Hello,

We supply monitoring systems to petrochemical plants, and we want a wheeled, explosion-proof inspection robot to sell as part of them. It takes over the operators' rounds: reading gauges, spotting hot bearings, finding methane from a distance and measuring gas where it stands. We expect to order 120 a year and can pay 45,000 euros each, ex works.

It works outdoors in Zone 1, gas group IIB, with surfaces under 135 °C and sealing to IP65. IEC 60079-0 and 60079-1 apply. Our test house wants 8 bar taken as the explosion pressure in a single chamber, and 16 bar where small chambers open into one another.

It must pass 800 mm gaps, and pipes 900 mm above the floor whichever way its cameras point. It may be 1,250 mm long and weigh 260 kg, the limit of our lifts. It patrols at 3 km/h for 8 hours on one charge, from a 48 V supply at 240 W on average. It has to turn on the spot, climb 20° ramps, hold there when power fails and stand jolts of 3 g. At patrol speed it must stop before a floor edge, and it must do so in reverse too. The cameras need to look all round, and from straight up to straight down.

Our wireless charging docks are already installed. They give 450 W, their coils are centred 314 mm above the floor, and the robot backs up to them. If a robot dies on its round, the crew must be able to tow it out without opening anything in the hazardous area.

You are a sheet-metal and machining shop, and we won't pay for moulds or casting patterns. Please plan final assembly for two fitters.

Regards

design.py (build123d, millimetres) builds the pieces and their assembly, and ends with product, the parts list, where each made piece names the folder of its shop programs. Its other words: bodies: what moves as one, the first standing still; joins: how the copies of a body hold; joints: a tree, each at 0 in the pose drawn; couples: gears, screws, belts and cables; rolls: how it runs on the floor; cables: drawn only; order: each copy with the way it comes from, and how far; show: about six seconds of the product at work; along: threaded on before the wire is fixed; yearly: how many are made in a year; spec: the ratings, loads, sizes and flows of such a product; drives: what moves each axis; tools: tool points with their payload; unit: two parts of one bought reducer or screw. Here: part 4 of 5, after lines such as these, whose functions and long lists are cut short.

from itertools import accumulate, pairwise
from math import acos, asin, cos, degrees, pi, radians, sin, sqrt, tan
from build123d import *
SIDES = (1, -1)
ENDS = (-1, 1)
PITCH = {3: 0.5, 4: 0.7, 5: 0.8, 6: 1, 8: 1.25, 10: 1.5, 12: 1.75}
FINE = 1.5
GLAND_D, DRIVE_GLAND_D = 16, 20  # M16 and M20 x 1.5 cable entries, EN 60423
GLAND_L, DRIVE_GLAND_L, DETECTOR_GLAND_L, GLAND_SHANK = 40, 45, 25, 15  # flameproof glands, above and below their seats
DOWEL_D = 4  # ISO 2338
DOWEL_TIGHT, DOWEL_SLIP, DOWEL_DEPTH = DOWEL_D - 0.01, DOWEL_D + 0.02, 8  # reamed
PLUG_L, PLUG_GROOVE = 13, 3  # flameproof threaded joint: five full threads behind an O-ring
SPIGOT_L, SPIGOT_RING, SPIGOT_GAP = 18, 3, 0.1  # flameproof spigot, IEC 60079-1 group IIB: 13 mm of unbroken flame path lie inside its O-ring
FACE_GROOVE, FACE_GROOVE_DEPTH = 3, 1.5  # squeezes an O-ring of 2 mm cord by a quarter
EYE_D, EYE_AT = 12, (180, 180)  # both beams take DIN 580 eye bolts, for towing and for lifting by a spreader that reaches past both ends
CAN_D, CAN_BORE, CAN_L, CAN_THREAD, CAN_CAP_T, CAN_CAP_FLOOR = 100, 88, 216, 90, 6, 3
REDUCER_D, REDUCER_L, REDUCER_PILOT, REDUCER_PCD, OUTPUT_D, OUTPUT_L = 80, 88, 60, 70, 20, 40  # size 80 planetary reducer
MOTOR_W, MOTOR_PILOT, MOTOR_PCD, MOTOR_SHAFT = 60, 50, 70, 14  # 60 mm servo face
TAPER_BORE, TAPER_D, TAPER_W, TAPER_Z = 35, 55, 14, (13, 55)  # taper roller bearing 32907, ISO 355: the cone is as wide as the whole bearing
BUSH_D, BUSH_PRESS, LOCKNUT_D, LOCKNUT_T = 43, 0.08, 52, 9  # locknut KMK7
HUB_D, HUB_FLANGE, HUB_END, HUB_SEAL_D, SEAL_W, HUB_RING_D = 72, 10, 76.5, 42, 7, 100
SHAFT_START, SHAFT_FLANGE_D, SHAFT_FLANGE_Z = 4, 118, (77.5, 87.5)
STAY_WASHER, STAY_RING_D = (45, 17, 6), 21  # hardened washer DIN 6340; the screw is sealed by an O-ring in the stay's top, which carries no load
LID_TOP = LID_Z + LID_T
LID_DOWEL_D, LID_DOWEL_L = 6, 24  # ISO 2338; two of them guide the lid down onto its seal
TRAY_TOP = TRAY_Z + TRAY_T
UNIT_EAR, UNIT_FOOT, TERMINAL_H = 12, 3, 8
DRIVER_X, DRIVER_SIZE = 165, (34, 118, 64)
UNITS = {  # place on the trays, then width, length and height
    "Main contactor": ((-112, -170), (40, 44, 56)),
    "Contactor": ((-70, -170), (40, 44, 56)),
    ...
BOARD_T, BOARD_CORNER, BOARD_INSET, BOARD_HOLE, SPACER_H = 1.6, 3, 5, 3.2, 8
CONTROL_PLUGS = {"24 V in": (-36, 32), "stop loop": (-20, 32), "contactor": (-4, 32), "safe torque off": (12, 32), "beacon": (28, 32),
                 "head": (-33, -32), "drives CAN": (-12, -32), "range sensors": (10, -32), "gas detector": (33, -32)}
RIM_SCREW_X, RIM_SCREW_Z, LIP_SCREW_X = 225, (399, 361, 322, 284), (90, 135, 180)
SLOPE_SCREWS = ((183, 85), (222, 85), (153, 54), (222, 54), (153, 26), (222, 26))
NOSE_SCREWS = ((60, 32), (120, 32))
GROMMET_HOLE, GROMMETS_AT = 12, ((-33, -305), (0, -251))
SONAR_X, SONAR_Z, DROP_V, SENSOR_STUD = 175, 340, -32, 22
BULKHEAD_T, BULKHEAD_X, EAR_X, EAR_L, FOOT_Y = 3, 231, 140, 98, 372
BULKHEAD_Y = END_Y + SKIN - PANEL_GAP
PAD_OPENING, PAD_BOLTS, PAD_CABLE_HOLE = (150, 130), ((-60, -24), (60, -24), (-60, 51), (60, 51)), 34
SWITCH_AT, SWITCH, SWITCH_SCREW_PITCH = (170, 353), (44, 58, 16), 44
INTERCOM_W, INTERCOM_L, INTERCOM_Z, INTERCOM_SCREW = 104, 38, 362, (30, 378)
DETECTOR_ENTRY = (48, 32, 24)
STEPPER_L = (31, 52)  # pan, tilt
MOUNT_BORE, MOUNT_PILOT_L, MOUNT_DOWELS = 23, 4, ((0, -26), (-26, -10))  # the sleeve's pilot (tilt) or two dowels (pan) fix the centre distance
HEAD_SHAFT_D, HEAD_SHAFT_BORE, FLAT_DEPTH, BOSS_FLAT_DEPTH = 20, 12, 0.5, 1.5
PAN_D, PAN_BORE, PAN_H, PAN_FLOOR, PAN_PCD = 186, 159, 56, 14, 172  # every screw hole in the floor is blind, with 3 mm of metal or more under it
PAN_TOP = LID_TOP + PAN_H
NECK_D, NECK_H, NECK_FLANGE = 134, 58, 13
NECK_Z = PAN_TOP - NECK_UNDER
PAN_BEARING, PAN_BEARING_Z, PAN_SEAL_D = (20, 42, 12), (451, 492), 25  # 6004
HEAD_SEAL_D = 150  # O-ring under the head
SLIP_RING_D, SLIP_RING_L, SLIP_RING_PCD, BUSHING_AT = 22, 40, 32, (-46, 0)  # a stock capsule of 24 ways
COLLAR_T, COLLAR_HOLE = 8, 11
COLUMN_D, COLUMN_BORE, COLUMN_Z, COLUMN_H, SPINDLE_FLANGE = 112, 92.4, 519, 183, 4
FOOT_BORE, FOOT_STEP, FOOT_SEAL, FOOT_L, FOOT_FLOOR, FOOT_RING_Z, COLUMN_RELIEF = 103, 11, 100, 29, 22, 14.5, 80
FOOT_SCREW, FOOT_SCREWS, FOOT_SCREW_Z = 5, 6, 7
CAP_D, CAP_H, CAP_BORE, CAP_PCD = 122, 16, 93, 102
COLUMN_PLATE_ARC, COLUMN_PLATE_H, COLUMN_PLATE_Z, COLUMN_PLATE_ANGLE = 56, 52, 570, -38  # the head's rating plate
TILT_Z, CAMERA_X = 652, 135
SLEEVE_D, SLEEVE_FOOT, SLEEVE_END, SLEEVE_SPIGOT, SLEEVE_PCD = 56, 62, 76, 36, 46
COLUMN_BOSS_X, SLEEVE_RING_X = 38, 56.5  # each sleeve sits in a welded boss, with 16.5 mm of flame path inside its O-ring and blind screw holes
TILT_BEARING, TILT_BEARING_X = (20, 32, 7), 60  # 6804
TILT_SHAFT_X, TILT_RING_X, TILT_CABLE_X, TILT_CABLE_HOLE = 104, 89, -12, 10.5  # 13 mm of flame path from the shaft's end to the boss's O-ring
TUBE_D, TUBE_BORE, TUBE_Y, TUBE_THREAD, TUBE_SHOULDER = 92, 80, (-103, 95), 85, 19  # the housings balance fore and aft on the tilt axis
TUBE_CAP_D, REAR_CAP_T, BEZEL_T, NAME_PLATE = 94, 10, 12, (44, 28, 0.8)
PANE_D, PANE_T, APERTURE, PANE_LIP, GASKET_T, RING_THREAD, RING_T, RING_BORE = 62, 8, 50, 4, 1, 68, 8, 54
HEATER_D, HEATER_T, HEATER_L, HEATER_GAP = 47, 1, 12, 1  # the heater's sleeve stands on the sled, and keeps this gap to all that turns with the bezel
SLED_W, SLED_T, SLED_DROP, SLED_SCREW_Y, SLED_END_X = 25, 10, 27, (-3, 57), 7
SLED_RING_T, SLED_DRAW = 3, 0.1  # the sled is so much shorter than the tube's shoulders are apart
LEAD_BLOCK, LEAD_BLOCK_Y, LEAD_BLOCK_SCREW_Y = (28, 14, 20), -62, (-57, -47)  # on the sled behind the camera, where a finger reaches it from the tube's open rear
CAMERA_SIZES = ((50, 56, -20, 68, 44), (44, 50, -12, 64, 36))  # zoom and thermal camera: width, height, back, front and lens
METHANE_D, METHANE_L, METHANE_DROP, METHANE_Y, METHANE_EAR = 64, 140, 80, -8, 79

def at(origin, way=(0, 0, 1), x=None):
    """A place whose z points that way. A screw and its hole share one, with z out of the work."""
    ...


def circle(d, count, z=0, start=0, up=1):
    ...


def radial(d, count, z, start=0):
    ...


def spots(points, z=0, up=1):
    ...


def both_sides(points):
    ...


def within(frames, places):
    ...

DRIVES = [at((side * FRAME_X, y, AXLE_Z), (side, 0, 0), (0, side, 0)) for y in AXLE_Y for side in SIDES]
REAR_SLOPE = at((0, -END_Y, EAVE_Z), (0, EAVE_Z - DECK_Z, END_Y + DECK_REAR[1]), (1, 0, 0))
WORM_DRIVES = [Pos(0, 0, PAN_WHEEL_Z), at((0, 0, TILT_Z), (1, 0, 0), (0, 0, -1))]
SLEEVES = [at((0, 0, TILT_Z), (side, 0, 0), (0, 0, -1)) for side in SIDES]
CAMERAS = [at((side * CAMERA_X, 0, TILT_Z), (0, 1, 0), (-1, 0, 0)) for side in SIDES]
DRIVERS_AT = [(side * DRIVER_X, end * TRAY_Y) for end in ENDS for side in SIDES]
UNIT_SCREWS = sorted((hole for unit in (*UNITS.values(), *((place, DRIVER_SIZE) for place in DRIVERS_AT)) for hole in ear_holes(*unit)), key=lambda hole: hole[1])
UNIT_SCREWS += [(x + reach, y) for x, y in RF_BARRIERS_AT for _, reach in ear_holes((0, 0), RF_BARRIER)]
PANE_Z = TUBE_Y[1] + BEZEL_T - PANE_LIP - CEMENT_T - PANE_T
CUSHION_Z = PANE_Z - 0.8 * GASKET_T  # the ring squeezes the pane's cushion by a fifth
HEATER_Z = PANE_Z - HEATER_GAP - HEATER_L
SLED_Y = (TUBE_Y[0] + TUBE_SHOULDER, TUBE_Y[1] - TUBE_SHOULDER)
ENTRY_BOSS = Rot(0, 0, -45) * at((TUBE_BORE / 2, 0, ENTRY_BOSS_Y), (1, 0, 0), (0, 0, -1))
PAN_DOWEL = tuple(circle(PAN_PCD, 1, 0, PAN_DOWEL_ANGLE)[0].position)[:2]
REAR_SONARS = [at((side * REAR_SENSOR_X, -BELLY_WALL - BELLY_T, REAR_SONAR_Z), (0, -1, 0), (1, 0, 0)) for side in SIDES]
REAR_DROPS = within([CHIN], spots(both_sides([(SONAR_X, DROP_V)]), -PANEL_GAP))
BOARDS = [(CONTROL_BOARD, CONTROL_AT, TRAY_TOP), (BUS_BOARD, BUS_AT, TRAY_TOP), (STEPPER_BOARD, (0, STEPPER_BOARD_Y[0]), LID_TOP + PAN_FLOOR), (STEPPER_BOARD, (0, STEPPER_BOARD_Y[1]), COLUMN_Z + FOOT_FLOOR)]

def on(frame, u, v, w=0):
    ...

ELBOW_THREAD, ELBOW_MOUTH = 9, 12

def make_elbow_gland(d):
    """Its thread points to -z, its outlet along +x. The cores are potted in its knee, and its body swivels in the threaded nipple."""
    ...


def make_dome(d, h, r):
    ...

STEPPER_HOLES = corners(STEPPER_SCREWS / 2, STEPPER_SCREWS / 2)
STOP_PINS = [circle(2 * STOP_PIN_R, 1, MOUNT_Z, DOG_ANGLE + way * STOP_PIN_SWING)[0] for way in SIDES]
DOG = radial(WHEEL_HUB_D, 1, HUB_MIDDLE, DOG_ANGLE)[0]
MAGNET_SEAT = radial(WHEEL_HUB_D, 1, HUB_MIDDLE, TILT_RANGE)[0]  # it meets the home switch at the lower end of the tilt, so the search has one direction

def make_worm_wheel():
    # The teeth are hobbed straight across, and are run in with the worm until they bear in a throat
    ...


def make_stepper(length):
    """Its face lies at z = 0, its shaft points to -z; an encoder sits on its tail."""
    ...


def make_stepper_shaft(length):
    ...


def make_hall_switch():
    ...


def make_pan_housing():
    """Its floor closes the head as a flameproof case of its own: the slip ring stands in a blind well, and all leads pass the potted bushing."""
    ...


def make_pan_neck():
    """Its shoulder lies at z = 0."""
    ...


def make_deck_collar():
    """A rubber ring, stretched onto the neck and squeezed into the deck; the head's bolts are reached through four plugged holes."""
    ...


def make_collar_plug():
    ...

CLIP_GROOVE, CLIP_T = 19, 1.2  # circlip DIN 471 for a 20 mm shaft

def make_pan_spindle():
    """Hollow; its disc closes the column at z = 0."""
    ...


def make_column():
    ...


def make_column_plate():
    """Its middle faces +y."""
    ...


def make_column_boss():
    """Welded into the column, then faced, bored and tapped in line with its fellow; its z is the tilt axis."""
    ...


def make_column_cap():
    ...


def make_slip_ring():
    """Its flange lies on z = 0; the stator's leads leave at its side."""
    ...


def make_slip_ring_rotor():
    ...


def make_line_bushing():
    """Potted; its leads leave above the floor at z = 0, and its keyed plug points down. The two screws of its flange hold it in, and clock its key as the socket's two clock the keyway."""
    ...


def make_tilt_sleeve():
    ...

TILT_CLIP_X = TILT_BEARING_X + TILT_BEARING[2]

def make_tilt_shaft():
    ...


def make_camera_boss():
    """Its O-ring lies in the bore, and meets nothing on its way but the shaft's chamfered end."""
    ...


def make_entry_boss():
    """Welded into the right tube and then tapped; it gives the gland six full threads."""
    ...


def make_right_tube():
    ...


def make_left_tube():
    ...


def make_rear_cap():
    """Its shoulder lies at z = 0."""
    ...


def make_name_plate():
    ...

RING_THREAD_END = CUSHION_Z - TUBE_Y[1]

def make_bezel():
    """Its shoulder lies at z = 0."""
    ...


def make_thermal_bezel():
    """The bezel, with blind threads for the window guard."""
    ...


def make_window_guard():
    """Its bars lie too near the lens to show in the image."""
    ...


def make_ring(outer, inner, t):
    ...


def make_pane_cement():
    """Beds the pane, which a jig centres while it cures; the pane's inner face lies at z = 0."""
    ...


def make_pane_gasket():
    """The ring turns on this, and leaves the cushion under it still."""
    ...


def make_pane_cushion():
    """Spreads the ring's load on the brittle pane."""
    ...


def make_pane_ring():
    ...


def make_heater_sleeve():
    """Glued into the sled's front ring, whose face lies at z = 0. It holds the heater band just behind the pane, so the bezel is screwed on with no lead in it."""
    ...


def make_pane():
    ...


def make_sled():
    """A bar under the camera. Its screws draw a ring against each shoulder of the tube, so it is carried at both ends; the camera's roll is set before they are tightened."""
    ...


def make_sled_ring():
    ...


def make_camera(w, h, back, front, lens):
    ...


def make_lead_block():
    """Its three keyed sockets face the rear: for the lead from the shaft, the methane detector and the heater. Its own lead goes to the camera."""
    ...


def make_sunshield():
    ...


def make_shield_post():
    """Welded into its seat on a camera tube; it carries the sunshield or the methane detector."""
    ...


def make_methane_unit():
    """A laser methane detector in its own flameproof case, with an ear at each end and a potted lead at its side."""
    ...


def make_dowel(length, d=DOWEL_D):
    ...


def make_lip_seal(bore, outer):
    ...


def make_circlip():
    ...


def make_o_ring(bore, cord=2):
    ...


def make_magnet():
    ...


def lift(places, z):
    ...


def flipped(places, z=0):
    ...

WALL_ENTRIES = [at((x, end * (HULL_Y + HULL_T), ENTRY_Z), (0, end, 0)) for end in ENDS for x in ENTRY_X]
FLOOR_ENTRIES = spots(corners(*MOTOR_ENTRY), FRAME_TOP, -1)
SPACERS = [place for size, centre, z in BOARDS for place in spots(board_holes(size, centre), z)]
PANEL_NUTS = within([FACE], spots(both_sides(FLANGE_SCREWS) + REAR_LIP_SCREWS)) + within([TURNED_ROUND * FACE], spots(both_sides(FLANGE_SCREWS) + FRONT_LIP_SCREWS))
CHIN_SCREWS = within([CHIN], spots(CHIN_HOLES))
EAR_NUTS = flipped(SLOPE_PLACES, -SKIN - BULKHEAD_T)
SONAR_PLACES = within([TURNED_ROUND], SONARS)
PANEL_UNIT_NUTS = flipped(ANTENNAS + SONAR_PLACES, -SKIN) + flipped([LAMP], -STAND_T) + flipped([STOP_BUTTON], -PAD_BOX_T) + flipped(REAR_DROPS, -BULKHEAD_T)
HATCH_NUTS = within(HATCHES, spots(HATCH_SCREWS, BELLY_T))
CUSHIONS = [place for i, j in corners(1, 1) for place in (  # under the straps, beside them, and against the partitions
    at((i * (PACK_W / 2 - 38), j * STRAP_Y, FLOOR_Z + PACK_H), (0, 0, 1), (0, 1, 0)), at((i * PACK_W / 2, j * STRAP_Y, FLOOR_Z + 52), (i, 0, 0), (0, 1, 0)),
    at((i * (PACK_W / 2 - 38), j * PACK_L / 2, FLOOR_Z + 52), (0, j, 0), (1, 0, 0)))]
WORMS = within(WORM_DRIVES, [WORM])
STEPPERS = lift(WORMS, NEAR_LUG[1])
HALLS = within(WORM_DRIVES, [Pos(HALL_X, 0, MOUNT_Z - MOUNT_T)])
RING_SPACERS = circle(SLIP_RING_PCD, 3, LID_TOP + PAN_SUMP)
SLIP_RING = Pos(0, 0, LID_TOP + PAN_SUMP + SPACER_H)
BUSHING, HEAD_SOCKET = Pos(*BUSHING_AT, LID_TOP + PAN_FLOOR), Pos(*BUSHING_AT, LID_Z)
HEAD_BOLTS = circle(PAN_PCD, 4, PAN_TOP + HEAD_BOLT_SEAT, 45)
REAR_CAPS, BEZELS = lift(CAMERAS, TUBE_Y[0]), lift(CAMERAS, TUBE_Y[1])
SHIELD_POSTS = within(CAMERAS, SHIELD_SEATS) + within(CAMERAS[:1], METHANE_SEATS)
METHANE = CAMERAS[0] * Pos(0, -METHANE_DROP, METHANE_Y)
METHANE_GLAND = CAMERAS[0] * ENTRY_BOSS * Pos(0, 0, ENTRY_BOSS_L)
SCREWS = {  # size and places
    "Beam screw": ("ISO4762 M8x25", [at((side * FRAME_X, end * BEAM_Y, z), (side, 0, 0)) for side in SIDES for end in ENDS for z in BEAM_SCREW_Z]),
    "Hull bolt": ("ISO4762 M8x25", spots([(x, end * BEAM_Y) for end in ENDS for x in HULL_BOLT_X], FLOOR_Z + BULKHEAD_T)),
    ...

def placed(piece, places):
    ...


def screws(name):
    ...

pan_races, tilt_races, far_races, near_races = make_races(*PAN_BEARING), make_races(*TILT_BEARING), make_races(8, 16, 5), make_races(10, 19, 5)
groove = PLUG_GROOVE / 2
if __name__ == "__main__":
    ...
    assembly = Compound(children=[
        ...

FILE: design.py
        STEPPERS[0] * make_stepper_shaft(STEPPER_L[0]),  # Stepper rotor-1
        STEPPERS[1] * make_stepper(STEPPER_L[1]),  # Tilt stepper-1
        STEPPERS[1] * make_stepper_shaft(STEPPER_L[1]),  # Tilt stepper rotor-1
        *screws("Stepper screw"),  # Stepper screw
        *screws("Worm set screw"),  # Worm set screw
        *placed(make_worm_wheel(), WORM_DRIVES),  # Worm wheel
        *screws("Wheel set screw"),  # Wheel set screw
        *placed(make_dowel(16), lift(within(WORM_DRIVES[1:], STOP_PINS), -16)),  # Stop pin
        WORM_DRIVES[1] * DOG * Pos(0, 0, -4.5) * make_dowel(10),  # Stop dog-1
        *placed(make_dowel(12), spots(MOUNT_DOWELS, NECK_Z + DOWEL_DEPTH - 12)),  # Drive dowel
        *placed(make_magnet(), lift(within(WORM_DRIVES, [MAGNET_SEAT]), -2.2)),  # Home magnet
        *placed(make_hall_switch(), HALLS),  # Home switch
        *screws("Hall screw"),  # Hall screw
        *screws("Pan drive screw"),  # Pan drive screw
        *screws("Tilt drive screw"),  # Tilt drive screw
        # pan base and column
        Pos(0, 0, LID_TOP - FACE_GROOVE_DEPTH / 2) * make_o_ring(HEAD_SEAL_D - 2),  # Head O-ring-1
        Pos(0, 0, LID_TOP) * make_pan_housing(),  # Pan housing-1
        *placed(make_dowel(2 * DOWEL_DEPTH), [Pos(*PAN_DOWEL, z - DOWEL_DEPTH) for z in (LID_TOP, PAN_TOP)]),  # Head dowel
        SLIP_RING * make_slip_ring(),  # Slip ring-1
        SLIP_RING * make_slip_ring_rotor(),  # Slip ring rotor-1
        SLIP_RING * Pos(0, 0, 5) * make_ring(HEAD_SHAFT_BORE + 0.3, 7.7, 16),  # Slip ring coupling-1
        *screws("Slip ring screw"),  # Slip ring screw
        BUSHING * make_line_bushing(),  # Line bushing-1
        *screws("Bushing screw"),  # Bushing screw
        Pos(0, 0, PAN_TOP) * make_pan_neck(),  # Pan neck-1
        Pos(0, 0, PAN_TOP - SPIGOT_RING) * make_o_ring(PAN_BORE - 3),  # Neck O-ring-1
        *screws("Neck screw"),  # Neck screw
        *placed(make_ring(10, 6.7, 1), HEAD_BOLTS),  # Head washer
        *screws("Head bolt"),  # Head bolt
        Pos(0, 0, PAN_TOP + NECK_FLANGE) * make_deck_collar(),  # Deck collar-1
        *placed(make_collar_plug(), circle(PAN_PCD, 4, PAN_TOP + NECK_FLANGE + COLLAR_T, 45)),  # Collar plug
        *placed(pan_races[0], [Pos(0, 0, z) for z in PAN_BEARING_Z]),  # Pan bearing inner
        *placed(pan_races[1], [Pos(0, 0, z) for z in PAN_BEARING_Z]),  # Pan bearing outer
        Pos(0, 0, PAN_TOP + NECK_H - SEAL_W) * make_lip_seal(PAN_SEAL_D, PAN_BEARING[1]),  # Pan seal-1
        Pos(0, 0, COLUMN_Z) * make_pan_spindle(),  # Pan spindle-1
        *placed(make_circlip(), [Pos(0, 0, PAN_BEARING_Z[0] - CLIP_T)] + lift(SLEEVES, TILT_CLIP_X)),  # Circlip
        Pos(0, 0, COLUMN_Z + FOOT_RING_Z) * make_o_ring(FOOT_SEAL - 3),  # Column O-ring-1
        Pos(0, 0, COLUMN_Z) * make_column(),  # Column-1
        *placed(make_column_boss(), SLEEVES),  # Column boss
        Pos(0, 0, COLUMN_PLATE_Z) * Rot(0, 0, COLUMN_PLATE_ANGLE - 90) * make_column_plate(),  # Column plate-1
        *screws("Column screw"),  # Column screw
        Pos(0, 0, COLUMN_Z + COLUMN_H) * make_column_cap(),  # Column cap-1
        Pos(0, 0, COLUMN_Z + COLUMN_H - SPIGOT_RING) * make_o_ring(CAP_BORE - 3),  # Cap O-ring-1
        *screws("Cap screw"),  # Cap screw
        *screws("Jack screw"),  # Jack screw
        # tilt axis and camera housings: right, then left
        *placed(make_tilt_sleeve(), SLEEVES),  # Tilt sleeve
        *placed(make_o_ring(SLEEVE_SPIGOT - 3), lift(SLEEVES, SLEEVE_RING_X)),  # Sleeve O-ring
        *screws("Sleeve screw"),  # Sleeve screw
        *placed(tilt_races[0], lift(SLEEVES, TILT_BEARING_X)),  # Tilt bearing inner
        *placed(tilt_races[1], lift(SLEEVES, TILT_BEARING_X)),  # Tilt bearing outer
        *placed(make_lip_seal(*TILT_BEARING[:2]), lift(SLEEVES, SLEEVE_END - SEAL_W)),  # Tilt seal
        SLEEVES[0] * make_tilt_shaft(),  # Tilt shaft-1
        at((TILT_CABLE_X, -7, TILT_Z), (0, -1, 0)) * make_ring(TILT_CABLE_HOLE + 0.5, TILT_CABLE_HOLE - 2, 5),  # Cable bush-1
        *placed(make_o_ring(HEAD_SHAFT_D - 1), lift(SLEEVES, TILT_RING_X)),  # Boss O-ring
        *placed(make_camera_boss(), SLEEVES),  # Camera boss
        *screws("Boss set screw"),  # Boss set screw
        CAMERAS[0] * make_right_tube(),  # Right tube-1
        CAMERAS[1] * make_left_tube(),  # Left tube-1
        CAMERAS[0] * ENTRY_BOSS * make_entry_boss(),  # Entry boss-1
        *placed(make_shield_post(), SHIELD_POSTS),  # Shield post
        *placed(make_sled(), CAMERAS),  # Sled
        *placed(make_sled_ring(), within(CAMERAS, [Pos(0, 0, SLED_Y[0] - SLED_RING_T), Pos(0, 0, SLED_Y[1])])),  # Sled ring
        *screws("Sled screw"),  # Sled screw
        CAMERAS[0] * make_camera(*CAMERA_SIZES[0]),  # Zoom camera-1
        CAMERAS[1] * make_camera(*CAMERA_SIZES[1]),  # Thermal camera-1
        *screws("Camera screw"),  # Camera screw
        *placed(make_lead_block(), CAMERAS),  # Lead block
        *screws("Lead block screw"),  # Lead block screw
        *placed(make_rear_cap(), REAR_CAPS),  # Rear cap
        *placed(make_name_plate(), flipped(REAR_CAPS, -REAR_CAP_T)),  # Name plate
        BEZELS[0] * make_bezel(),  # Bezel-1
        BEZELS[1] * make_thermal_bezel(),  # Thermal bezel-1
        BEZELS[1] * Pos(0, 0, BEZEL_T) * make_window_guard(),  # Window guard-1
        *screws("Window guard screw"),  # Window guard screw
        *placed(make_o_ring(TUBE_THREAD - 3), lift(REAR_CAPS, groove) + lift(BEZELS, -groove)),  # Tube O-ring
        *placed(make_pane_cement(), lift(CAMERAS, PANE_Z)),  # Pane cement
        CAMERAS[0] * Pos(0, 0, PANE_Z) * make_pane(),  # Glass pane-1
        CAMERAS[1] * Pos(0, 0, PANE_Z) * make_pane(),  # Germanium pane-1
        *placed(make_heater_sleeve(), lift(CAMERAS, SLED_Y[1] + SLED_RING_T)),  # Heater sleeve
        *placed(make_ring(HEATER_D, HEATER_D - 2 * HEATER_T, HEATER_L), lift(CAMERAS, HEATER_Z)),  # Pane heater
        *placed(make_pane_cushion(), lift(CAMERAS, CUSHION_Z)),  # Pane cushion
        *placed(make_pane_gasket(), lift(CAMERAS, CUSHION_Z - GASKET_T)),  # Pane gasket
        *placed(make_pane_ring(), lift(CAMERAS, CUSHION_Z - GASKET_T - RING_T)),  # Pane ring
        *placed(make_sunshield(), CAMERAS),  # Sunshield
        *screws("Shield screw"),  # Shield screw
        METHANE * make_methane_unit(),  # Methane detector-1
        METHANE * Pos(0, 0, METHANE_L / 2 - 4) * make_dome(45, 2, 0.5),  # Methane window-1
        METHANE_GLAND * make_elbow_gland(GLAND_D),  # Methane gland-1
        *screws("Methane screw"),  # Methane screw
    ])


# ---------------------------------------------------------------- product

def made(name, material, finish, *threads):
    return name, {"folder": name.lower().replace(" ", "_"), "material": material, "finish": finish, **({"threads": list(threads)} if threads else {})}


def bought(name, what, finish=None, grams=None, material=None, threads=()):
    return name, {key: value for key, value in (("bought", what), ("finish", finish), ("grams", grams), ("material", material), ("threads", list(threads))) if value}


def thread(male, d, z0, z1, place=Location()):
    return {"male": male, "d": d, "pitch": PITCH.get(d, FINE), "from": on(place, 0, 0, z0), "to": on(place, 0, 0, z1)}


def tapped(places, d, depth):
    return [thread(False, d, 0, -depth, place) for place in places]


def plug_thread(male, d, z, way):
    return thread(male, d, z + way * PLUG_GROOVE, z + way * (PLUG_L + 0.5 * (not male)))


STEEL, HULL_STEEL, SHEET, ALUMINIUM, STAINLESS, BRONZE = "mild steel S235", "structural steel S355", "steel DC01", "aluminium 6061-T6", "stainless steel 304", "phosphor bronze"
RED, BLACK, ANODISED, BRIGHT, POLISHED = "#c4121c paint", "black paint", "black anodised aluminium", "aluminium", "stainless steel"
SERVO = "brushless servo motor 48 V 400 W, 1.27 N m at 3000 rpm, with 2 N m spring brake (24 V 7 W), 2500-line encoder and a hybrid socket"
REDUCER = "planetary reducer size 80, two stages, 40:1, 110 N m"
STEPPER, TILT_STEPPER = (f"stepper motor NEMA 14, 24 V 1 A, {torque} N m, with encoder" for torque in (0.16, 0.35))
DETECTOR_UNIT = "flameproof catalytic gas detector 24 V 2 W with display"
RING_UNIT = "potted capsule slip ring, 24 ways: 24 V 3 A, 12 V 3 A, CAN and two Ethernet channels"
LAMP_UNIT, STOP_UNIT = "flameproof alarm beacon 24 V 3 W", "flameproof (Ex db IIB) emergency stop switch with potted lead, two break contacts, 24 V 2 A"
ISOLATOR_UNIT = "flameproof (Ex db IIB) two-pole rotary control switch 60 V 2 A, with a potted, sheathed four-core lead"
METHANE_UNIT = "flameproof laser methane detector 12 V 3 W, RS-485, with potted lead"
ALLOY_SCREWS = {"Lid screw": "zinc steel", "Stay screw": "zinc steel", "Worm set screw": "blackened steel", "Wheel set screw": "blackened steel"}

PIECES = dict([
    made("Frame side", STEEL, BLACK), made("Belly pan", STEEL, BLACK), made("Belly hatch", STEEL, BLACK), made("Cross bar", STEEL, BLACK), made("End beam", ALUMINIUM, ANODISED), made("Guard", STEEL, "#3f4252 paint"),
    made("Drive plate", ALUMINIUM, ANODISED, plug_thread(True, CAN_THREAD, 0, -1)),
    made("Motor can", ALUMINIUM, ANODISED, plug_thread(False, CAN_THREAD, 0, -1), plug_thread(False, CAN_THREAD, -CAN_L, 1)),
    made("Can cap", ALUMINIUM, ANODISED, plug_thread(True, CAN_THREAD, 0, 1)),
    made("Hub", "aluminium 7075-T6", ANODISED), made("Flame bush", BRONZE, "bronze"),

    made("Wheel shaft", "alloy steel 42CrMo4", "nickel", thread(True, TAPER_BORE, SHAFT_START, TAPER_Z[0] + 0.5)), made("Rim", ALUMINIUM, ANODISED),
    *(made(name, HULL_STEEL, BLACK) for name in ("Hull floor", "Hull rib", "Hull stay", "Hull side", "Hull end", "Partition", "Hull flange")), made("Post", STEEL, BLACK), made("Hull lid", "aluminium 7075-T6", ANODISED),
    made("Pack strap", STEEL, "zinc steel"), made("Cushion", "foam", "black rubber"), made("Power tray", "aluminium 5052-H32", BRIGHT), made("Control tray", "aluminium 5052-H32", BRIGHT),
    *(made(name, "FR4", "green") for name in ("Control board", "Bus board", "Stepper board")),
    *(made(name, SHEET, RED) for name in ("Deck", "Right shoulder", "Left shoulder", "Right side", "Left side", "Rear panel", "Front panel", "Pad box")),
    *(made(name, STEEL, RED) for name in ("Deck doubler", "Bulkhead", "Nose bracket", "Lidar collar", "Lidar plate", "Detector stand", "Pad back")),
    made("Pad frame", ALUMINIUM, BRIGHT), made("Pad cover", "phenolic laminate", "#565b78 plastic"), made("Socket block", ALUMINIUM, RED),
    made("Worm housing", ALUMINIUM, BRIGHT), made("Worm", "alloy steel 42CrMo4", "steel"), made("Worm wheel", BRONZE, "bronze"),
    made("Pan housing", ALUMINIUM, ANODISED), made("Pan neck", ALUMINIUM, BRIGHT), made("Deck collar", "rubber EPDM", "black rubber"),
    *(made(name, STAINLESS, POLISHED) for name in ("Pan spindle", "Column", "Column boss", "Column cap", "Tilt sleeve", "Tilt shaft", "Camera boss", "Entry boss", "Shield post", "Sunshield")),
    *(made(name, STAINLESS, POLISHED, plug_thread(False, TUBE_THREAD, TUBE_Y[0], 1), plug_thread(False, TUBE_THREAD, TUBE_Y[1], -1)) for name in ("Right tube", "Left tube")),
    made("Rear cap", STAINLESS, POLISHED, plug_thread(True, TUBE_THREAD, 0, 1)),
    *(made(name, STAINLESS, POLISHED, plug_thread(True, TUBE_THREAD, 0, -1), thread(False, RING_THREAD, -PLUG_L, RING_THREAD_END)) for name in ("Bezel", "Thermal bezel")),
    made("Window guard", STAINLESS, POLISHED), made("Heater sleeve", "phenolic laminate", "black plastic"), made("Slope cover", "aluminium 5052-H32", RED),
    made("Pane ring", ALUMINIUM, ANODISED, thread(True, RING_THREAD, 0, RING_T)), made("Pane gasket", "PTFE", "black plastic"), made("Pane cushion", "silicone", "black rubber"),
    made("Sled", ALUMINIUM, BRIGHT), made("Sled ring", "aluminium 5052-H32", BRIGHT), *(made(name, "aluminium 5052-H32", "white paint") for name in ("Name plate", "Column plate")),
    bought("Motor", SERVO, BLACK, 950), bought("Motor rotor", SERVO, "steel", 400), bought("Motor brake", SERVO, "steel", 350), bought("Motor encoder", SERVO, "black plastic", 80),
    bought("Reducer", REDUCER, BRIGHT, 1450, threads=tapped(circle(REDUCER_PCD, 4, 0, 45), 6, 12) + tapped(circle(MOTOR_PCD, 4, -REDUCER_L, 45, -1), 5, 11)),
    bought("Reducer input", REDUCER, "steel", 250), bought("Reducer output", REDUCER, "steel", 800), bought("Key", "parallel key DIN 6885 A 6x6x26", "steel", 7),
    bought("Taper cup", "taper roller bearing 32907", "steel", 40), bought("Taper cone", "taper roller bearing 32907", "steel", 80),
    bought("Locknut", "bearing locknut KMK7 M35x1.5 with locking insert", "steel", 70, threads=[thread(False, TAPER_BORE, 0, LOCKNUT_T)]),
    bought("Hub seal", "radial shaft lip seal 42x55x7", "black rubber", 12, "rubber NBR"), bought("Pan seal", "radial shaft lip seal 25x42x7", "black rubber", 10, "rubber NBR"),
    bought("Tilt seal", "radial shaft lip seal 20x32x7", "black rubber", 6, "rubber NBR"),
    bought("Tyre", "solid antistatic block-tread tyre 280 x 70 for a 190 rim", "#606166 rubber", 2600, "rubber NR"),
    *(bought(name, f"flameproof (Ex db IIB) barrier cable gland M{d}x1.5, compound filled", "nickel", grams, "brass", [thread(True, d, 0, -shank)])
      for name, d, shank, grams in (("Gland", GLAND_D, GLAND_SHANK, 70), ("Drive gland", DRIVE_GLAND_D, GLAND_SHANK, 110), ("Detector gland", GLAND_D, 10, 50))),
    *(bought(name, f"flameproof (Ex db IIB) potted swivel elbow cable gland M{d}x1.5", "nickel", grams, "brass", [thread(True, d, 0, -ELBOW_THREAD)])
      for name, d, grams in (("Elbow gland", DRIVE_GLAND_D, 100), ("Methane gland", GLAND_D, 60))),
    *(bought(name, f"flameproof {name.lower()} M16x1.5", "nickel", 35, "brass", [thread(True, GLAND_D, 0, -10)]) for name in ("Breather", "Stopping plug")),
    bought("Line bushing", "flameproof (Ex db IIB) potted line bushing with plain 25 mm sleeve, two-hole flange and keyed 24-way plug", "nickel", 85, "brass"),
    bought("Head socket", "keyed 24-way blind-mate flange socket, with plug-in leads", "black plastic", 25),
    bought("Eye bolt", "eye bolt DIN 580 M12", "blackened steel", 170, "steel", [thread(True, EYE_D, 0, -20.5)]),
    *(bought(name, f"ISO2338 {DOWEL_D}x{length}") for name, length in (("Stop pin", 16), ("Stop dog", 10), ("Drive dowel", 12), ("Head dowel", 2 * DOWEL_DEPTH))),
    bought("Lid dowel", f"ISO2338 {LID_DOWEL_D}x{LID_DOWEL_L}"), bought("Lid seal", "O-ring of 3 mm cord, 2120 long", "black rubber", 18, "silicone"),
    *(bought(name, f"ORING {bore}x2") for name, bore in (("Can O-ring", CAN_THREAD - 3), ("Head O-ring", HEAD_SEAL_D - 2), ("Neck O-ring", PAN_BORE - 3), ("Column O-ring", FOOT_SEAL - 3), ("Stay O-ring", STAY_RING_D - 2),
                                                         ("Cap O-ring", CAP_BORE - 3), ("Tube O-ring", TUBE_THREAD - 3), ("Hub O-ring", HUB_RING_D - 2), ("Boss O-ring", HEAD_SHAFT_D - 1), ("Sleeve O-ring", SLEEVE_SPIGOT - 3))),
    bought("Stay washer", "hardened washer DIN 6340, 17 x 45 x 6, 350 HV", "zinc steel", 64, "steel"), bought("Head washer", "bonded sealing washer M6, 6.7 x 10 x 1", POLISHED, 0.3, STAINLESS),
    bought("Battery pack", "LiFePO4 battery pack 48 V 50 Ah, 15 cells in series, steel case with two sunk handles, with protection board and thermistor, and a management system that reports charge and current on CAN", "#28508c paint", 21000),
    bought("Servo driver", "servo driver 48 V, 12 A rated, 35 A peak, CANopen, with two-channel safe torque off, and a brake output with 24 V supply and release input", "dark grey paint", 380),
    bought("Main contactor", "sealed contactor 48 V 100 A, coil 48 V 2 W with economiser", "black plastic", 300),
    bought("Contactor", "sealed contactor 48 V 100 A with mirror contact, coil 24 V 3 W", "black plastic", 300), bought("Fuse holder", "fuse holder with 50 A 80 V fuse", "black plastic", 90),
    bought("Fuse block", "fuse block, six separate ways, with 58 V blade fuses of 10, 10, 5, 3, 3 and 1 A", "black plastic", 80), bought("Precharge unit", "precharge relay 48 V with 47 ohm resistor and voltage check", "black plastic", 60),
    bought("Brake chopper", "brake chopper with 4.7 ohm resistor, cuts in at 56 V", BRIGHT, 180), bought("Safety relay", "two-channel safety relay 24 V 2 W, with cross-fault and feedback monitoring", "yellow plastic", 130),
    bought("Converter", "DC converter 48 V to 24 V 6 A and 12 V 8 A", BRIGHT, 280), bought("Charger", "wireless charge receiver with rectifier and regulator, 54 V 8 A for LiFePO4, with CAN", BRIGHT, 450),
    bought("Computer", "fanless industrial computer 12 V 25 W", "dark grey paint", 900), bought("Network switch", "Ethernet switch, 8 ports, 12 V 4 W", "dark grey paint", 170),
    bought("Radio", "Wi-Fi and 4G radio modem 12 V 6 W", "dark grey paint", 150),
    bought("RF barrier", "intrinsically safe [Ex ia] IIC RF isolator, 50 ohm, 0.7 to 6 GHz, for transmitters to 33 dBm", BRIGHT, 45),
    bought("Service terminal", "terminal module with Ethernet jack and two screw terminals, for a hybrid cable", "black plastic", 35),
    bought("Spacer", "hexagon spacer M3x8, male and female", "brass", 1.5, "brass", [thread(True, 3, 0, -5), thread(False, 3, SPACER_H, SPACER_H - 6)]),
    bought("Clinch nut", "CLINCH M4"), bought("Panel standoff", "STANDOFF M4x10"), bought("Pad standoff", "STANDOFF M6x10"), bought("Panel nut", "ISO4035 M16x1.5"),
    *(bought(name, f"cable grommet for a {hole} mm hole", "black rubber", grams, "rubber EPDM") for name, hole, grams in (("Grommet", GROMMET_HOLE, 1), ("Doubler grommet", GROMMET_HOLE, 1.5), ("Pad grommet", PAD_CABLE_HOLE, 7))),
    bought("Collar plug", f"blanking plug for an {COLLAR_HOLE} mm hole", "black rubber", 0.9, "rubber EPDM"), bought("Cable bush", "rubber cable sleeve 11 x 8.5 x 5", "black rubber", 0.2, "rubber EPDM"), bought("Earthing strap", "conductive rubber earthing strap", "black rubber", 25, "rubber NR"),
    bought("Antenna", "passive flat puck antenna for an Ex ia circuit, antistatic radome, M16 stud", "black plastic", 40, threads=[thread(True, GLAND_D, 0, -14)]),
    bought("Sonar", "encapsulated ultrasonic range sensor 24 V 0.5 W", "black plastic", 50, threads=[thread(True, GLAND_D, 0, -SENSOR_STUD)]),
    bought("Drop sensor", "encapsulated infrared drop sensor 24 V 0.5 W", "black plastic", 30, threads=[thread(True, GLAND_D, 0, -SENSOR_STUD)]),
    bought("Intercom", "encapsulated speaker and microphone 12 V 5 W", "black plastic", 300, threads=tapped([at((x, BULKHEAD_T - BULKHEAD_Y, z), (0, -1, 0)) for x, z in both_sides([INTERCOM_SCREW])], 4, 9)),
    bought("Lidar", "flameproof 16-line lidar 12 V 10 W", "#2c2628 paint", 1500),
    bought("Gas detector", DETECTOR_UNIT, "#e9e9ee paint", 1100, threads=tapped([at((side * DETECTOR_ENTRY[0], *DETECTOR_ENTRY[1:]), (side, 0, 0)) for side in SIDES], GLAND_D, 12)),
    bought("Detector display", DETECTOR_UNIT, "#55585f plastic", 40), bought("Detector sensor", DETECTOR_UNIT, POLISHED, 350),
    bought("Lamp base", LAMP_UNIT, RED, 120, threads=[thread(True, GLAND_D, 0, -16)]), bought("Lamp dome", LAMP_UNIT, "#c43050 plastic", 90),
    bought("Receiver coil", "tuned litz wire receiver coil on ferrite, 60 V 450 W", "copper", 450), bought("Potting", "heat-conducting potting resin", "black plastic", 200, "resin"),
    bought("Stop switch", STOP_UNIT, "nickel", 45, threads=[thread(True, GLAND_D, 0, -26)]), bought("Stop knob", STOP_UNIT, "#8c0f18 plastic", 8),
    bought("Socket", "flameproof flange socket 60 V 16 A", "nickel", 130, threads=[thread(True, 36, 12, 26)]), bought("Socket cap", "screw cap M36x1.5 for a flange socket", "nickel", 90, threads=[thread(False, 36, 12, 26)]),
    bought("Isolator", ISOLATOR_UNIT, "#b4b4b0 plastic", 160, threads=tapped(spots([(0, end * SWITCH_SCREW_PITCH / 2) for end in ENDS], up=-1), 4, 9)), bought("Isolator knob", ISOLATOR_UNIT, "black plastic", 12),
    *(bought(f"{name} {ring}", f"BEARING {size}") for name, size in (("Worm tail bearing", 688), ("Worm bearing", 6800), ("Pan bearing", 6004), ("Tilt bearing", 6804)) for ring in ("inner", "outer")),
    bought("Stepper", STEPPER, BLACK, 130, threads=tapped(spots(STEPPER_HOLES, up=-1), 3, 5)), bought("Stepper rotor", STEPPER, "steel", 40),
    bought("Tilt stepper", TILT_STEPPER, BLACK, 240, threads=tapped(spots(STEPPER_HOLES, up=-1), 3, 5)), bought("Tilt stepper rotor", TILT_STEPPER, "steel", 85),
    bought("Worm shim", "bearing shim 15 x 18.8 x 1, from a set in steps of 0.02", "steel", 0.8, "steel"),
    bought("Home magnet", "MAGNET 4x2"), bought("Home switch", "Hall switch 3.3 V", "black plastic", 3), bought("Circlip", "circlip DIN 471 20x1.2", "blackened steel", 1.3, "spring steel"),
    bought("Slip ring", RING_UNIT, "black plastic", 25), bought("Slip ring rotor", RING_UNIT, "black plastic", 6), bought("Slip ring coupling", "silicone tube 8 x 12, 16 long", "white rubber", 1.2, "silicone"),
    *(bought(name, what, BLACK, grams, threads=tapped([at((0, -SLED_DROP, y), (0, -1, 0)) for y in SLED_SCREW_Y], 3, 7))
      for name, what, grams in (("Zoom camera", "1080p network block camera, 30x zoom, with RS-485 port, 12 V 5 W", 280), ("Thermal camera", "network thermal camera core 384 x 288, 12 V 2 W", 220))),
    bought("Lead block", "junction block with three keyed, latching sockets and a camera lead", "black plastic", 14, threads=tapped([at((0, -SLED_DROP, y), (0, -1, 0)) for y in LEAD_BLOCK_SCREW_Y], 3, 7)),
    bought("Glass pane", "toughened glass disc 62 x 8", "clear", 60, "glass"), bought("Germanium pane", "coated germanium window 62 x 8", "#30303c plastic", 130, "glass"),
    bought("Pane cement", "epoxy potting resin for cemented flameproof windows", "black plastic", 4, "resin"),
    bought("Pane heater", "self-adhesive silicone heater band 12 V 3 W with thermostat, thermal fuse and plug-in lead", "black rubber", 3, "silicone"),
    bought("Methane detector", METHANE_UNIT, POLISHED, 1200), bought("Methane window", METHANE_UNIT, "#30303c plastic", 10),
    *(bought(name, size, ALLOY_SCREWS.get(name, POLISHED)) for name, (size, _) in SCREWS.items()),
])


def copies(name, first=1, last=None):
    return [f"{name}-{k}" for k in range(first, (last or first) + 1)]


def share(name, k, each=1):
    """The copies of a piece that belong to the k-th of several like sub-assemblies."""
    return copies(name, (k - 1) * each + 1, k * each)


def shares(k, *names):
    return [f"{name}-{k}" for name in names]


def outward(place, way=1):
    return [round(way * v, 4) + 0 for v in Plane(place).z_dir]


def put(names, way=None, travel=None, **more):
    return {"put": [names] if isinstance(names, str) else names, **({"from": list(way), "travel": travel} if way else {}), **more}


def fit(name, places, first=1, travel=20):
    """Steps that bring copies in along their own axes, those of one direction together."""
    ways = {}
    for k, place in enumerate(places, first):
        ways.setdefault(tuple(outward(place)), []).append(f"{name}-{k}")
    return [put(names, way, travel) for way, names in ways.items()]


def drive_in(name, first=1, last=None):
    size, places = SCREWS[name]
    return fit(name, places[first - 1:last], first, int(size.rpartition("x")[2]) + 2)


def drive_share(name, k, each):
    return drive_in(name, (k - 1) * each + 1, k * each)


def group(name, *steps):
    return {"group": name, "steps": [step for some in steps for step in (some if isinstance(some, list) else [some])]}


def bearing(name, k):
    return shares(k, f"{name} inner", f"{name} outer")


UP, DOWN, RIGHT, LEFT, AHEAD, ASTERN = (0, 0, 1), (0, 0, -1), (1, 0, 0), (-1, 0, 0), (0, 1, 0), (0, -1, 0)
WHEELS = ["rear right", "rear left", "front right", "front left"]
HEAD_AXES = ["pan", "tilt"]
NUT_COUNTS = {"shell": len(PANEL_NUTS), "Pad box-1": 5, "Detector stand-1": 2, "Bulkhead-1": 2 * len(SLOPE_SCREWS), "Nose bracket-1": 2 * len(NOSE_SCREWS), "Belly pan-1": len(HATCH_NUTS)}
NUTS_IN = {sheet: copies("Clinch nut", last - count + 1, last) for (sheet, count), last in zip(NUT_COUNTS.items(), accumulate(NUT_COUNTS.values()))}
REAR_UNIT_SCREWS = sum(y < 0 for _, y in UNIT_SCREWS)
STEPPER_PARTS = [shares(1, name, f"{name} rotor") for name in ("Stepper", "Tilt stepper")]


def wheel_drive_steps(k):
    """The bare shaft stands on its flange under the press, and takes the seal and then the outer cone. Bush and cups are pressed into the bare hub.
    The shaft then slides into the hub, and a 1 mm horseshoe shim under its flange pushes the seal home; the inner cone slides on."""
    out, back = outward(DRIVES[k - 1]), outward(DRIVES[k - 1], -1)
    (inner_cup, outer_cup), (inner_cone, outer_cone) = share("Taper cup", k, 2), share("Taper cone", k, 2)
    return [
        group(f"shaft {k}", put(f"Wheel shaft-{k}"), put(f"Hub seal-{k}", back, 76), put(outer_cone, back, 68)),
        group(f"hub {k}", put(f"Hub-{k}"), put(f"Flame bush-{k}", out, 50), put(outer_cup, out, 25), put(inner_cup, back, 16), put(f"@shaft {k}", out, 76),
              put(inner_cone, back, 26), put(f"Locknut-{k}", back, 12)),
        group(f"drive {k}", put(f"Drive plate-{k}"), put(shares(k, "Reducer", "Reducer input", "Reducer output"), back, 56), drive_share("Reducer screw", k, 4),
              put(shares(k, "Motor", "Motor rotor", "Motor brake", "Motor encoder"), back, 32), drive_share("Motor screw", k, 4), put(f"Key-{k}", Plane(DRIVES[k - 1]).x_dir, 8),
              put(f"Hub O-ring-{k}", out, 30), put(f"@hub {k}", out, 40), drive_share("Hub screw", k, 2), put(f"Can O-ring-{k}", back, 210), put(f"Motor can-{k}", back, 210),
              group(f"can cap {k}", put(f"Can cap-{k}"), put(f"Can O-ring-{k + 4}", out, 14), put(f"Elbow gland-{k}", back, 10)), put(f"@can cap {k}", back, 15)),
        put(f"@drive {k}", out, 250), *drive_share("Drive bolt", k, 6)]


def worm_drive_steps(k):
    along, axis = outward(WORMS[k - 1]), WORM_DRIVES[k - 1]
    return group(f"worm drive {k}", put(f"Worm housing-{k}"), [put(copies("Stop pin", 1, 2), outward(axis), 18)] * (k == 2), put(bearing("Worm tail bearing", k), along, 52), put(f"Worm-{k}", along, 52),
                 put(bearing("Worm bearing", k), along, 10), put(f"Worm shim-{k}", along, 5), put(STEPPER_PARTS[k - 1], along, 20), drive_share("Stepper screw", k, 4), drive_share("Worm set screw", k, 1),
                 put(f"Home switch-{k}", outward(axis, -1), 12), drive_share("Hall screw", k, 1))


def worm_wheel_steps(k):
    axis = WORM_DRIVES[k - 1]
    return group(f"worm wheel {k}", put(f"Worm wheel-{k}"), put(f"Home magnet-{k}", outward(axis * MAGNET_SEAT), 4), [put("Stop dog-1", outward(axis * DOG), 6)] * (k == 2))


def sleeve_steps(k):
    out, back = outward(SLEEVES[k - 1]), outward(SLEEVES[k - 1], -1)
    return [group(f"sleeve {k}", put(f"Tilt sleeve-{k}"), put(f"Sleeve O-ring-{k}", back, 42)), put(f"@sleeve {k}", out, 46), *drive_share("Sleeve screw", k, 4)]


def board_steps(name, k):
    return [put(share("Spacer", k, 4), UP, 8), put(name, UP, 10), *drive_share("Board screw", k, 4)]


def camera_steps(k, tube, camera, bezel, pane):
    """The bare tube goes onto the shaft first. Its lead is threaded from the open column with bare crimped contacts, which then latch into their plug. The sled slides in over the lead,
    all leads are plugged into its block from the open rear, and only then are cap and bezel screwed on; neither carries a lead."""
    out, back = outward(SLEEVES[k - 1]), outward(SLEEVES[k - 1], -1)
    rear_ring, front_ring = share("Sled ring", k, 2)
    under = [put(copies("Shield post", 5, 6), DOWN, 8), put("Entry boss-1", outward(METHANE_GLAND), 10), put("Methane gland-1", outward(METHANE_GLAND), 11),
             put(shares(1, "Methane detector", "Methane window"), DOWN, 10), *drive_in("Methane screw")] * (k == 1)
    guard = [put("Window guard-1", AHEAD, 10), *drive_in("Window guard screw")] * (k == 2)
    return [
        group(f"bezel {k}", put(bezel), put(pane, ASTERN, 24), put(f"Pane cement-{k}", in_place="poured"), put(f"Pane cushion-{k}", ASTERN, 14), put(f"Pane gasket-{k}", ASTERN, 14), put(f"Pane ring-{k}", ASTERN, 14),
              put(f"Tube O-ring-{k + 2}", ASTERN, 14), guard),
        group(f"sled {k}", put(f"Sled-{k}"), put([camera, f"Lead block-{k}"], UP, 10), drive_share("Camera screw", k, 2), drive_share("Lead block screw", k, 2), put(rear_ring, ASTERN, 5), drive_share("Sled screw", 2 * k - 1, 2)),
        group(f"heater {k}", put(f"Heater sleeve-{k}"), put(f"Pane heater-{k}", AHEAD, 14), put(front_ring, ASTERN, 5)),
        group(f"rear cap {k}", put(f"Rear cap-{k}"), put(f"Tube O-ring-{k}", AHEAD, 14)),
        group(f"tube {k}", put(tube), put(f"Camera boss-{k}", back, 15), put(share("Shield post", k, 2), UP, 8), under, put(f"Boss O-ring-{k}", back, 15)),
        put(f"@tube {k}", out, 29), *drive_share("Boss set screw", k, 1), put(f"@sled {k}", ASTERN, 190), put(f"@heater {k}", AHEAD, 22), *drive_share("Sled screw", 2 * k, 2),
        put(f"@rear cap {k}", ASTERN, 15), put(f"Name plate-{k}", ASTERN, 5), put(f"@bezel {k}", AHEAD, 15), put(f"Sunshield-{k}", UP, 30), *drive_share("Shield screw", k, 2)]


ORDER = group(
    "robot",
    put("Belly pan-1"), put("Frame side-1", RIGHT, 20), put("Frame side-2", LEFT, 20), put(copies("Cross bar", 1, 2), UP, 25), put(copies("End beam", 1, 2), UP, 75), drive_in("Beam screw"),
    put(NUTS_IN["Belly pan-1"], UP, 4), put(copies("Eye bolt", 1, 2), AHEAD, 22),
    fit("Sonar", REAR_SONARS, 3, 24),
    *(wheel_drive_steps(k) for k in range(1, 5)),
    group("hull", put("Hull floor-1"), put("Hull rib-1", DOWN, 10), put(copies("Post", 1, 12) + copies("Hull stay", 1, 2), UP, 16), put(copies("Hull side", 1, 2), UP, 20), put(copies("Hull end", 1, 2), UP, 150), put(copies("Partition", 1, 2), UP, 150), put("Hull flange-1", UP, 20),
          put(copies("Lid dowel", 1, 2), UP, 14), fit("Gland", WALL_ENTRIES), fit("Drive gland", FLOOR_ENTRIES), put(["Breather-1", "Stopping plug-2"], AHEAD, 12)),
    put("@hull", UP, 50), put(copies("Belly hatch", 1, 2), DOWN, 5), drive_in("Hatch screw"),
    group("pack", put("Battery pack-1"), fit("Cushion", CUSHIONS, travel=8)), put("@pack", UP, 160), put(copies("Pack strap", 1, 2), UP, 150), drive_in("Strap screw"),
    group("power tray", put("Power tray-1"), put(copies("Servo driver", 1, 2) + shares(1, "Main contactor", "Contactor", "Fuse holder", "Fuse block", "Precharge unit", "Brake chopper", "Converter", "Charger"), UP, 20), drive_in("Unit screw", 1, REAR_UNIT_SCREWS), board_steps("Bus board-1", 2)),
    group("control tray", put("Control tray-1"), put(copies("Servo driver", 3, 4) + shares(1, "Computer", "Network switch", "Radio", "Safety relay", "Service terminal") + copies("RF barrier", 1, 2), UP, 20), drive_in("Unit screw", REAR_UNIT_SCREWS + 1), board_steps("Control board-1", 1)),
    put("@power tray", UP, 150), put("@control tray", UP, 150), drive_in("Tray screw"),
    group("lid", put("Hull lid-1"), put("Head socket-1", DOWN, 18), drive_in("Head socket screw"), put("Head dowel-1", UP, 10)),
    put(["Lid seal-1", *copies("Stay O-ring", 1, 2)], UP, 5), put("@lid", UP, 20), drive_in("Lid screw"), put(copies("Stay washer", 1, 2), UP, 5), drive_in("Stay screw"),
    group("bulkhead", put("Bulkhead-1"), put(NUTS_IN["Bulkhead-1"], outward(EAR_NUTS[0]), 4), fit("Panel standoff", flipped(CHIN_SCREWS), travel=12), fit("Drop sensor", REAR_DROPS, 3, 24), fit("Panel nut", PANEL_UNIT_NUTS[8:], 9, 22), put(copies("Pad standoff", 1, 4), AHEAD, 12), put("Socket block-1", ASTERN, 10), drive_in("Block screw"),
          put(copies("Socket", 1, 2), ASTERN, 26), drive_in("Socket screw"), put(copies("Socket cap", 1, 2), ASTERN, 16), put(shares(1, "Isolator", "Isolator knob"), ASTERN, 24), drive_in("Isolator screw"),
          put("Intercom-1", AHEAD, 10), drive_in("Intercom screw")),
    put("@bulkhead", ASTERN, 40), group("nose bracket", put("Nose bracket-1"), put(NUTS_IN["Nose bracket-1"], outward(EAR_NUTS[-1]), 4)), put("@nose bracket", AHEAD, 40), drive_in("Hull bolt"),
    group("shell", put("Deck-1"), put("Deck doubler-1", DOWN, 10), put("Right shoulder-1", RIGHT, 20), put("Left shoulder-1", LEFT, 20), put("Right side-1", RIGHT, 30), put("Left side-1", LEFT, 30), put("Lidar collar-1", UP, 20), put("Lidar plate-1", UP, 10),
          fit("Clinch nut", flipped(PANEL_NUTS), travel=4), put(shares(1, "Grommet", "Doubler grommet"), UP, 10), put(copies("Antenna", 1, 2), UP, 16), put(copies("Panel nut", 1, 2), DOWN, 14),
          put("Slope cover-1", outward(REAR_SLOPE), 10)),
    put("@shell", UP, 270), drive_in("Slope screw"),
    put("Rear panel-1", ASTERN, 60),
    group("front panel", put("Front panel-1"), fit("Sonar", SONAR_PLACES[:2], travel=24), fit("Drop sensor", SONAR_PLACES[2:], travel=24), fit("Panel nut", PANEL_UNIT_NUTS[2:6], 3, 22)),
    put("@front panel", AHEAD, 60), drive_in("Panel screw"),
    group("pad box", put("Pad box-1"), put(NUTS_IN["Pad box-1"][:4], AHEAD, 95), put(NUTS_IN["Pad box-1"][4], DOWN, 4), put("Pad back-1", AHEAD, 10), put(shares(1, "Stop switch", "Stop knob"), RIGHT, 28), put("Panel nut-8", LEFT, 26),
          drive_in("Bonding screw")),
    put("@pad box", ASTERN, 20), drive_in("Pad bolt"), put("Pad grommet-1", ASTERN, 20),
    group("pad", put("Pad cover-1"), put("Receiver coil-1", AHEAD, 20), put("Potting-1", in_place="poured"), put("Pad frame-1", AHEAD, 10), drive_in("Pad cover screw")),
    put("@pad", ASTERN, 10), drive_in("Pad frame screw"), put("Guard-1", ASTERN, 30), put("Earthing strap-1", AHEAD, 10), drive_in("Guard bolt"),
    group("head",
          group("column", put("Column-1"), fit("Column boss", SLEEVES), worm_drive_steps(2), put("@worm drive 2", DOWN, 170), sleeve_steps(1), drive_in("Tilt drive screw"),
                sleeve_steps(2), worm_wheel_steps(2), put("@worm wheel 2", path=[[0, -3, 0], [0, -5, 4], [0, 0, 80]]), put("Tilt shaft-1", LEFT, 185), put("Cable bush-1", ASTERN, 6), drive_share("Wheel set screw", 2, 1),
                *([put(bearing("Tilt bearing", k), way, 46), put(f"Circlip-{k + 1}", way, 39), put(f"Tilt seal-{k}", way, 37)] for k, way in ((1, RIGHT), (2, LEFT))),
                put("Column plate-1", outward(radial(COLUMN_D, 1, 0, COLUMN_PLATE_ANGLE)[0]), 10)),
          group("pan housing", put("Pan housing-1"), put("Head dowel-2", UP, 10), put("Line bushing-1", UP, 24), drive_in("Bushing screw"), put(copies("Spacer", len(SPACERS) + 1, len(SPACERS + RING_SPACERS)), UP, 8),
                put(shares(1, "Slip ring", "Slip ring rotor"), UP, SLIP_RING_L + 2), drive_in("Slip ring screw"), put("Slip ring coupling-1", UP, 20), board_steps("Stepper board-1", 3)),
          put("Pan neck-1"), put(copies("Drive dowel", 1, 2), DOWN, 10), put(bearing("Pan bearing", 2), UP, 24), put("Pan seal-1", UP, 10), put("Pan spindle-1", UP, 100), put(bearing("Pan bearing", 1), DOWN, 45), put("Circlip-1", DOWN, 32),
          worm_wheel_steps(1), group("pan gear", worm_drive_steps(1), put("@worm drive 1"), put("@worm wheel 1", ASTERN, 55)), put("@pan gear", DOWN, 32), drive_in("Pan drive screw"),
          drive_share("Wheel set screw", 1, 1), put("Neck O-ring-1", DOWN, 48), put("@pan housing", DOWN, 50), drive_in("Neck screw"),
          put("Deck collar-1", UP, 75), board_steps("Stepper board-2", 4), put("Column O-ring-1", UP, 30), put("@column", UP, 35), drive_in("Column screw"),
          camera_steps(1, "Right tube-1", "Zoom camera-1", "Bezel-1", "Glass pane-1"), camera_steps(2, "Left tube-1", "Thermal camera-1", "Thermal bezel-1", "Germanium pane-1"),
          group("column cap", put("Column cap-1"), put("Cap O-ring-1", DOWN, SPIGOT_L), drive_in("Jack screw")), put("@column cap", UP, SPIGOT_L + 2), drive_in("Cap screw")),
    put("Head O-ring-1", UP, 90), put("@head", UP, 115), put(copies("Head washer", 1, 4), UP, 16), drive_in("Head bolt"), put(copies("Collar plug", 1, 4), UP, 8),
    put("Lidar-1", UP, 10), drive_in("Lidar screw"),
    group("stand", put("Detector stand-1"), put(NUTS_IN["Detector stand-1"], AHEAD, 4)), put("@stand", UP, 10), drive_in("Stand screw"), put(shares(1, "Lamp base", "Lamp dome"), UP, 18), put("Panel nut-7", DOWN, 15),
    group("detector", put(shares(1, "Gas detector", "Detector display", "Detector sensor")), put("Stopping plug-1", RIGHT, 12), put("Detector gland-1", LEFT, 12)), put("@detector", ASTERN, 20), drive_in("Detector screw"),
    *([group(f"wheel {k}", put(f"Rim-{k}"), put(f"Tyre-{k}", outward(drive, -1), 70)), put(f"@wheel {k}", outward(drive), 70), *drive_share("Wheel bolt", k, 4)] for k, drive in enumerate(DRIVES, 1)),
)["steps"]

BODIES = {
    "chassis": ["Belly pan-1"],
    **{f"{name} wheel": shares(k, "Wheel shaft", "Reducer output", "Key", "Locknut", "Rim", "Tyre") + share("Taper cone", k, 2) + share("Wheel bolt", k, 4) for k, name in enumerate(WHEELS, 1)},
    **{f"{name} rotor": shares(k, "Motor rotor", "Reducer input") for k, name in enumerate(WHEELS, 1)},
    "column": shares(1, "Pan spindle", "Column", "Column cap", "Column plate", "Tilt stepper", "Column O-ring", "Cap O-ring", "Slip ring rotor", "Slip ring coupling", "Circlip", "Worm wheel", "Wheel set screw", "Home magnet") + copies("Pan bearing inner", 1, 2)
    + shares(2, "Worm housing", "Worm tail bearing outer", "Worm bearing outer", "Worm shim", "Home switch", "Hall screw", "Stepper board") + share("Stepper screw", 2, 4) + share("Spacer", 4, 4) + share("Board screw", 4, 4)
    + copies("Column boss", 1, 2) + copies("Tilt sleeve", 1, 2) + copies("Sleeve O-ring", 1, 2) + copies("Sleeve screw", 1, 8) + copies("Stop pin", 1, 2) + copies("Column screw", 1, FOOT_SCREWS)
    + copies("Tilt bearing outer", 1, 2) + copies("Tilt seal", 1, 2) + copies("Tilt drive screw", 1, 4) + copies("Cap screw", 1, 6) + copies("Jack screw", 1, 2),
    "cameras": shares(1, "Tilt shaft", "Right tube", "Left tube", "Zoom camera", "Thermal camera", "Glass pane", "Germanium pane", "Methane detector", "Methane window", "Entry boss", "Methane gland", "Stop dog", "Cable bush")
    + shares(1, "Bezel", "Thermal bezel", "Window guard") + copies("Window guard screw", 1, 4) + copies("Lead block screw", 1, 4) + shares(2, "Worm wheel", "Wheel set screw", "Home magnet")
    + [copy for k in (1, 2) for copy in shares(k, "Tilt bearing inner", "Camera boss", "Boss O-ring", "Boss set screw", "Sled", "Rear cap", "Name plate", "Lead block", "Heater sleeve", "Pane cement", "Pane cushion", "Pane gasket",
                                                   "Pane heater", "Pane ring", "Sunshield", "Methane screw")]
    + copies("Circlip", 2, 3) + copies("Shield post", 1, 6) + copies("Sled ring", 1, 4) + copies("Sled screw", 1, 8) + copies("Camera screw", 1, 4) + copies("Tube O-ring", 1, 4) + copies("Shield screw", 1, 4),
    **{f"{name} worm": shares(k, "Worm", "Worm set screw", "Worm tail bearing inner", "Worm bearing inner") + STEPPER_PARTS[k - 1][1:] for k, name in enumerate(HEAD_AXES, 1)},
}


def joined(how, first, *others):
    return [[first, other, how] for other in others]


JOINS = [
    # MIG fillet welds on frame and hull, TIG on the shell, the pad box, the column and the camera tubes
    # Coats are masked under a screw of each metal piece, which bonds it to the frame and the earthing strap
    *(join for k in (1, 2) for join in (
        *joined("weld", f"Frame side-{k}", "Belly pan-1", *copies("Cross bar", 1, 2)),
        *joined("weld", f"Hull side-{k}", "Hull floor-1", "Hull flange-1", *copies("Hull end", 1, 2), *copies("Partition", 1, 2)),
        *joined("weld", f"Hull end-{k}", "Hull floor-1", "Hull flange-1"))),
    *joined("weld", "Hull floor-1", "Hull rib-1", *copies("Hull stay", 1, 2), *copies("Partition", 1, 2), *copies("Post", 1, 12)),
    *joined("weld", "Deck-1", "Right shoulder-1", "Left shoulder-1", "Lidar collar-1", "Deck doubler-1"), ["Right shoulder-1", "Right side-1", "weld"], ["Left shoulder-1", "Left side-1", "weld"],
    ["Lidar collar-1", "Lidar plate-1", "weld"], ["Pad box-1", "Pad back-1", "weld"],
    *joined("weld", "Column-1", *copies("Column boss", 1, 2)), ["Column-1", "Column plate-1", "glue"],
    *joined("weld", "Right tube-1", "Camera boss-1", "Entry boss-1", *copies("Shield post", 1, 2), *copies("Shield post", 5, 6)),
    *joined("weld", "Left tube-1", "Camera boss-2", *copies("Shield post", 3, 4)),
    *joined("glue", "Pane cement-1", "Bezel-1", "Glass pane-1"), *joined("glue", "Pane cement-2", "Thermal bezel-1", "Germanium pane-1"),
    ["Deck-1", "Slope cover-1", "glue"], *joined("press", "Hull flange-1", *copies("Lid dowel", 1, 2)),
    *joined("press", "Worm housing-2", *copies("Stop pin", 1, 2)), ["Worm wheel-2", "Stop dog-1", "press"], *joined("press", "Pan neck-1", *copies("Drive dowel", 1, 2)),
    ["Hull lid-1", "Head dowel-1", "press"], ["Pan housing-1", "Head dowel-2", "press"], *joined("press", "Deck collar-1", *copies("Collar plug", 1, 4)),
    *([f"Clinch nut-{k}", "Deck-1" if abs(nut.position.X) < RIM_SCREW_X - 1 else "Right side-1" if nut.position.X > 0 else "Left side-1", "press"] for k, nut in enumerate(PANEL_NUTS, 1)),
    *([sheet, nut, "press"] for sheet, nuts in NUTS_IN.items() if sheet != "shell" for nut in nuts), *joined("glue", "Battery pack-1", *copies("Cushion", 1, len(CUSHIONS))),
    *joined("press", "Bulkhead-1", *copies("Panel standoff", 1, len(CHIN_SCREWS)), *copies("Pad standoff", 1, 4)), ["Deck-1", "Grommet-1", "snap"], ["Deck doubler-1", "Doubler grommet-1", "snap"],
    ["Bulkhead-1", "Pad grommet-1", "snap"], ["Tilt shaft-1", "Cable bush-1", "press"], ["Pan neck-1", "Deck collar-1", "press"],
    *(join for k in range(1, 5) for join in (*joined("press", f"Hub-{k}", f"Flame bush-{k}", f"Hub seal-{k}", *share("Taper cup", k, 2)), [f"Wheel shaft-{k}", f"Taper cone-{2 * k}", "press"], [f"Rim-{k}", f"Tyre-{k}", "glue"])),
    *(join for k in (1, 2) for join in (
        *([f"{seat}-{k}", f"{name} {ring}-{k}", "press"] for name in ("Worm tail bearing", "Worm bearing") for seat, ring in (("Worm", "inner"), ("Worm housing", "outer"))),
        ["Pan neck-1", f"Pan bearing outer-{k}", "press"],  # the inner rings of both head axes slide on, between shoulder and circlips
        *joined("press", f"Tilt sleeve-{k}", f"Tilt bearing outer-{k}", f"Tilt seal-{k}"), ["Tilt shaft-1", f"Circlip-{k + 1}", "snap"],
        [f"Worm wheel-{k}", f"Home magnet-{k}", "glue"], [f"Rear cap-{k}", f"Name plate-{k}", "glue"], *joined("glue", f"Heater sleeve-{k}", f"Sled ring-{2 * k}", f"Pane heater-{k}"))),
    ["Pan neck-1", "Pan seal-1", "press"], ["Pan spindle-1", "Circlip-1", "snap"], *joined("press", "Slip ring coupling-1", "Pan spindle-1", "Slip ring rotor-1"),
    *joined("glue", "Potting-1", "Pad cover-1", "Receiver coil-1"),
]


# ---------------------------------------------------------------- cables

def cable(d, *corners, finish="black rubber", body="chassis", bend=4):
    """Runs straight from corner to corner, and round each at a radius of so many diameters."""
    points = [Vector(*p) for p in corners]
    ways = [(b - a).normalized() for a, b in pairwise(points)]
    through = [(points[0], ways[0])]
    for p, before, after in zip(points[1:], ways, ways[1:]):
        setback = bend * d * tan(radians(before.get_angle(after) / 2))
        through += [(p - before * setback, before), (p + after * setback, after)] if setback > 0.5 else []
    return {"d": d, "finish": finish, "through": [[body, *([round(v, 2) for v in vector] for vector in stop)] for stop in (*through, (points[-1], ways[-1]))]}


def terminal(name, x=0, y=0):
    (u, v), (_, _, h) = UNITS[name]
    return u + x, v + y, TRAY_TOP + h + TERMINAL_H


def driver(k, y):
    return DRIVERS_AT[k][0], DRIVERS_AT[k][1] + y, TRAY_TOP + DRIVER_SIZE[2] + TERMINAL_H

def socket(board, place):
    _, (x, y), z = BOARDS[board]
    return x + place[0], y + place[1], z + SPACER_H + BOARD_T + (9, 10, 6, 6)[board]


def control(name):
    return socket(0, CONTROL_PLUGS[name])


def over(start, z, end, *between):
    """Up from one terminal, across at that height, and down to another."""
    return [start, *((*p[:2], z) for p in (start, *between, end)), end]
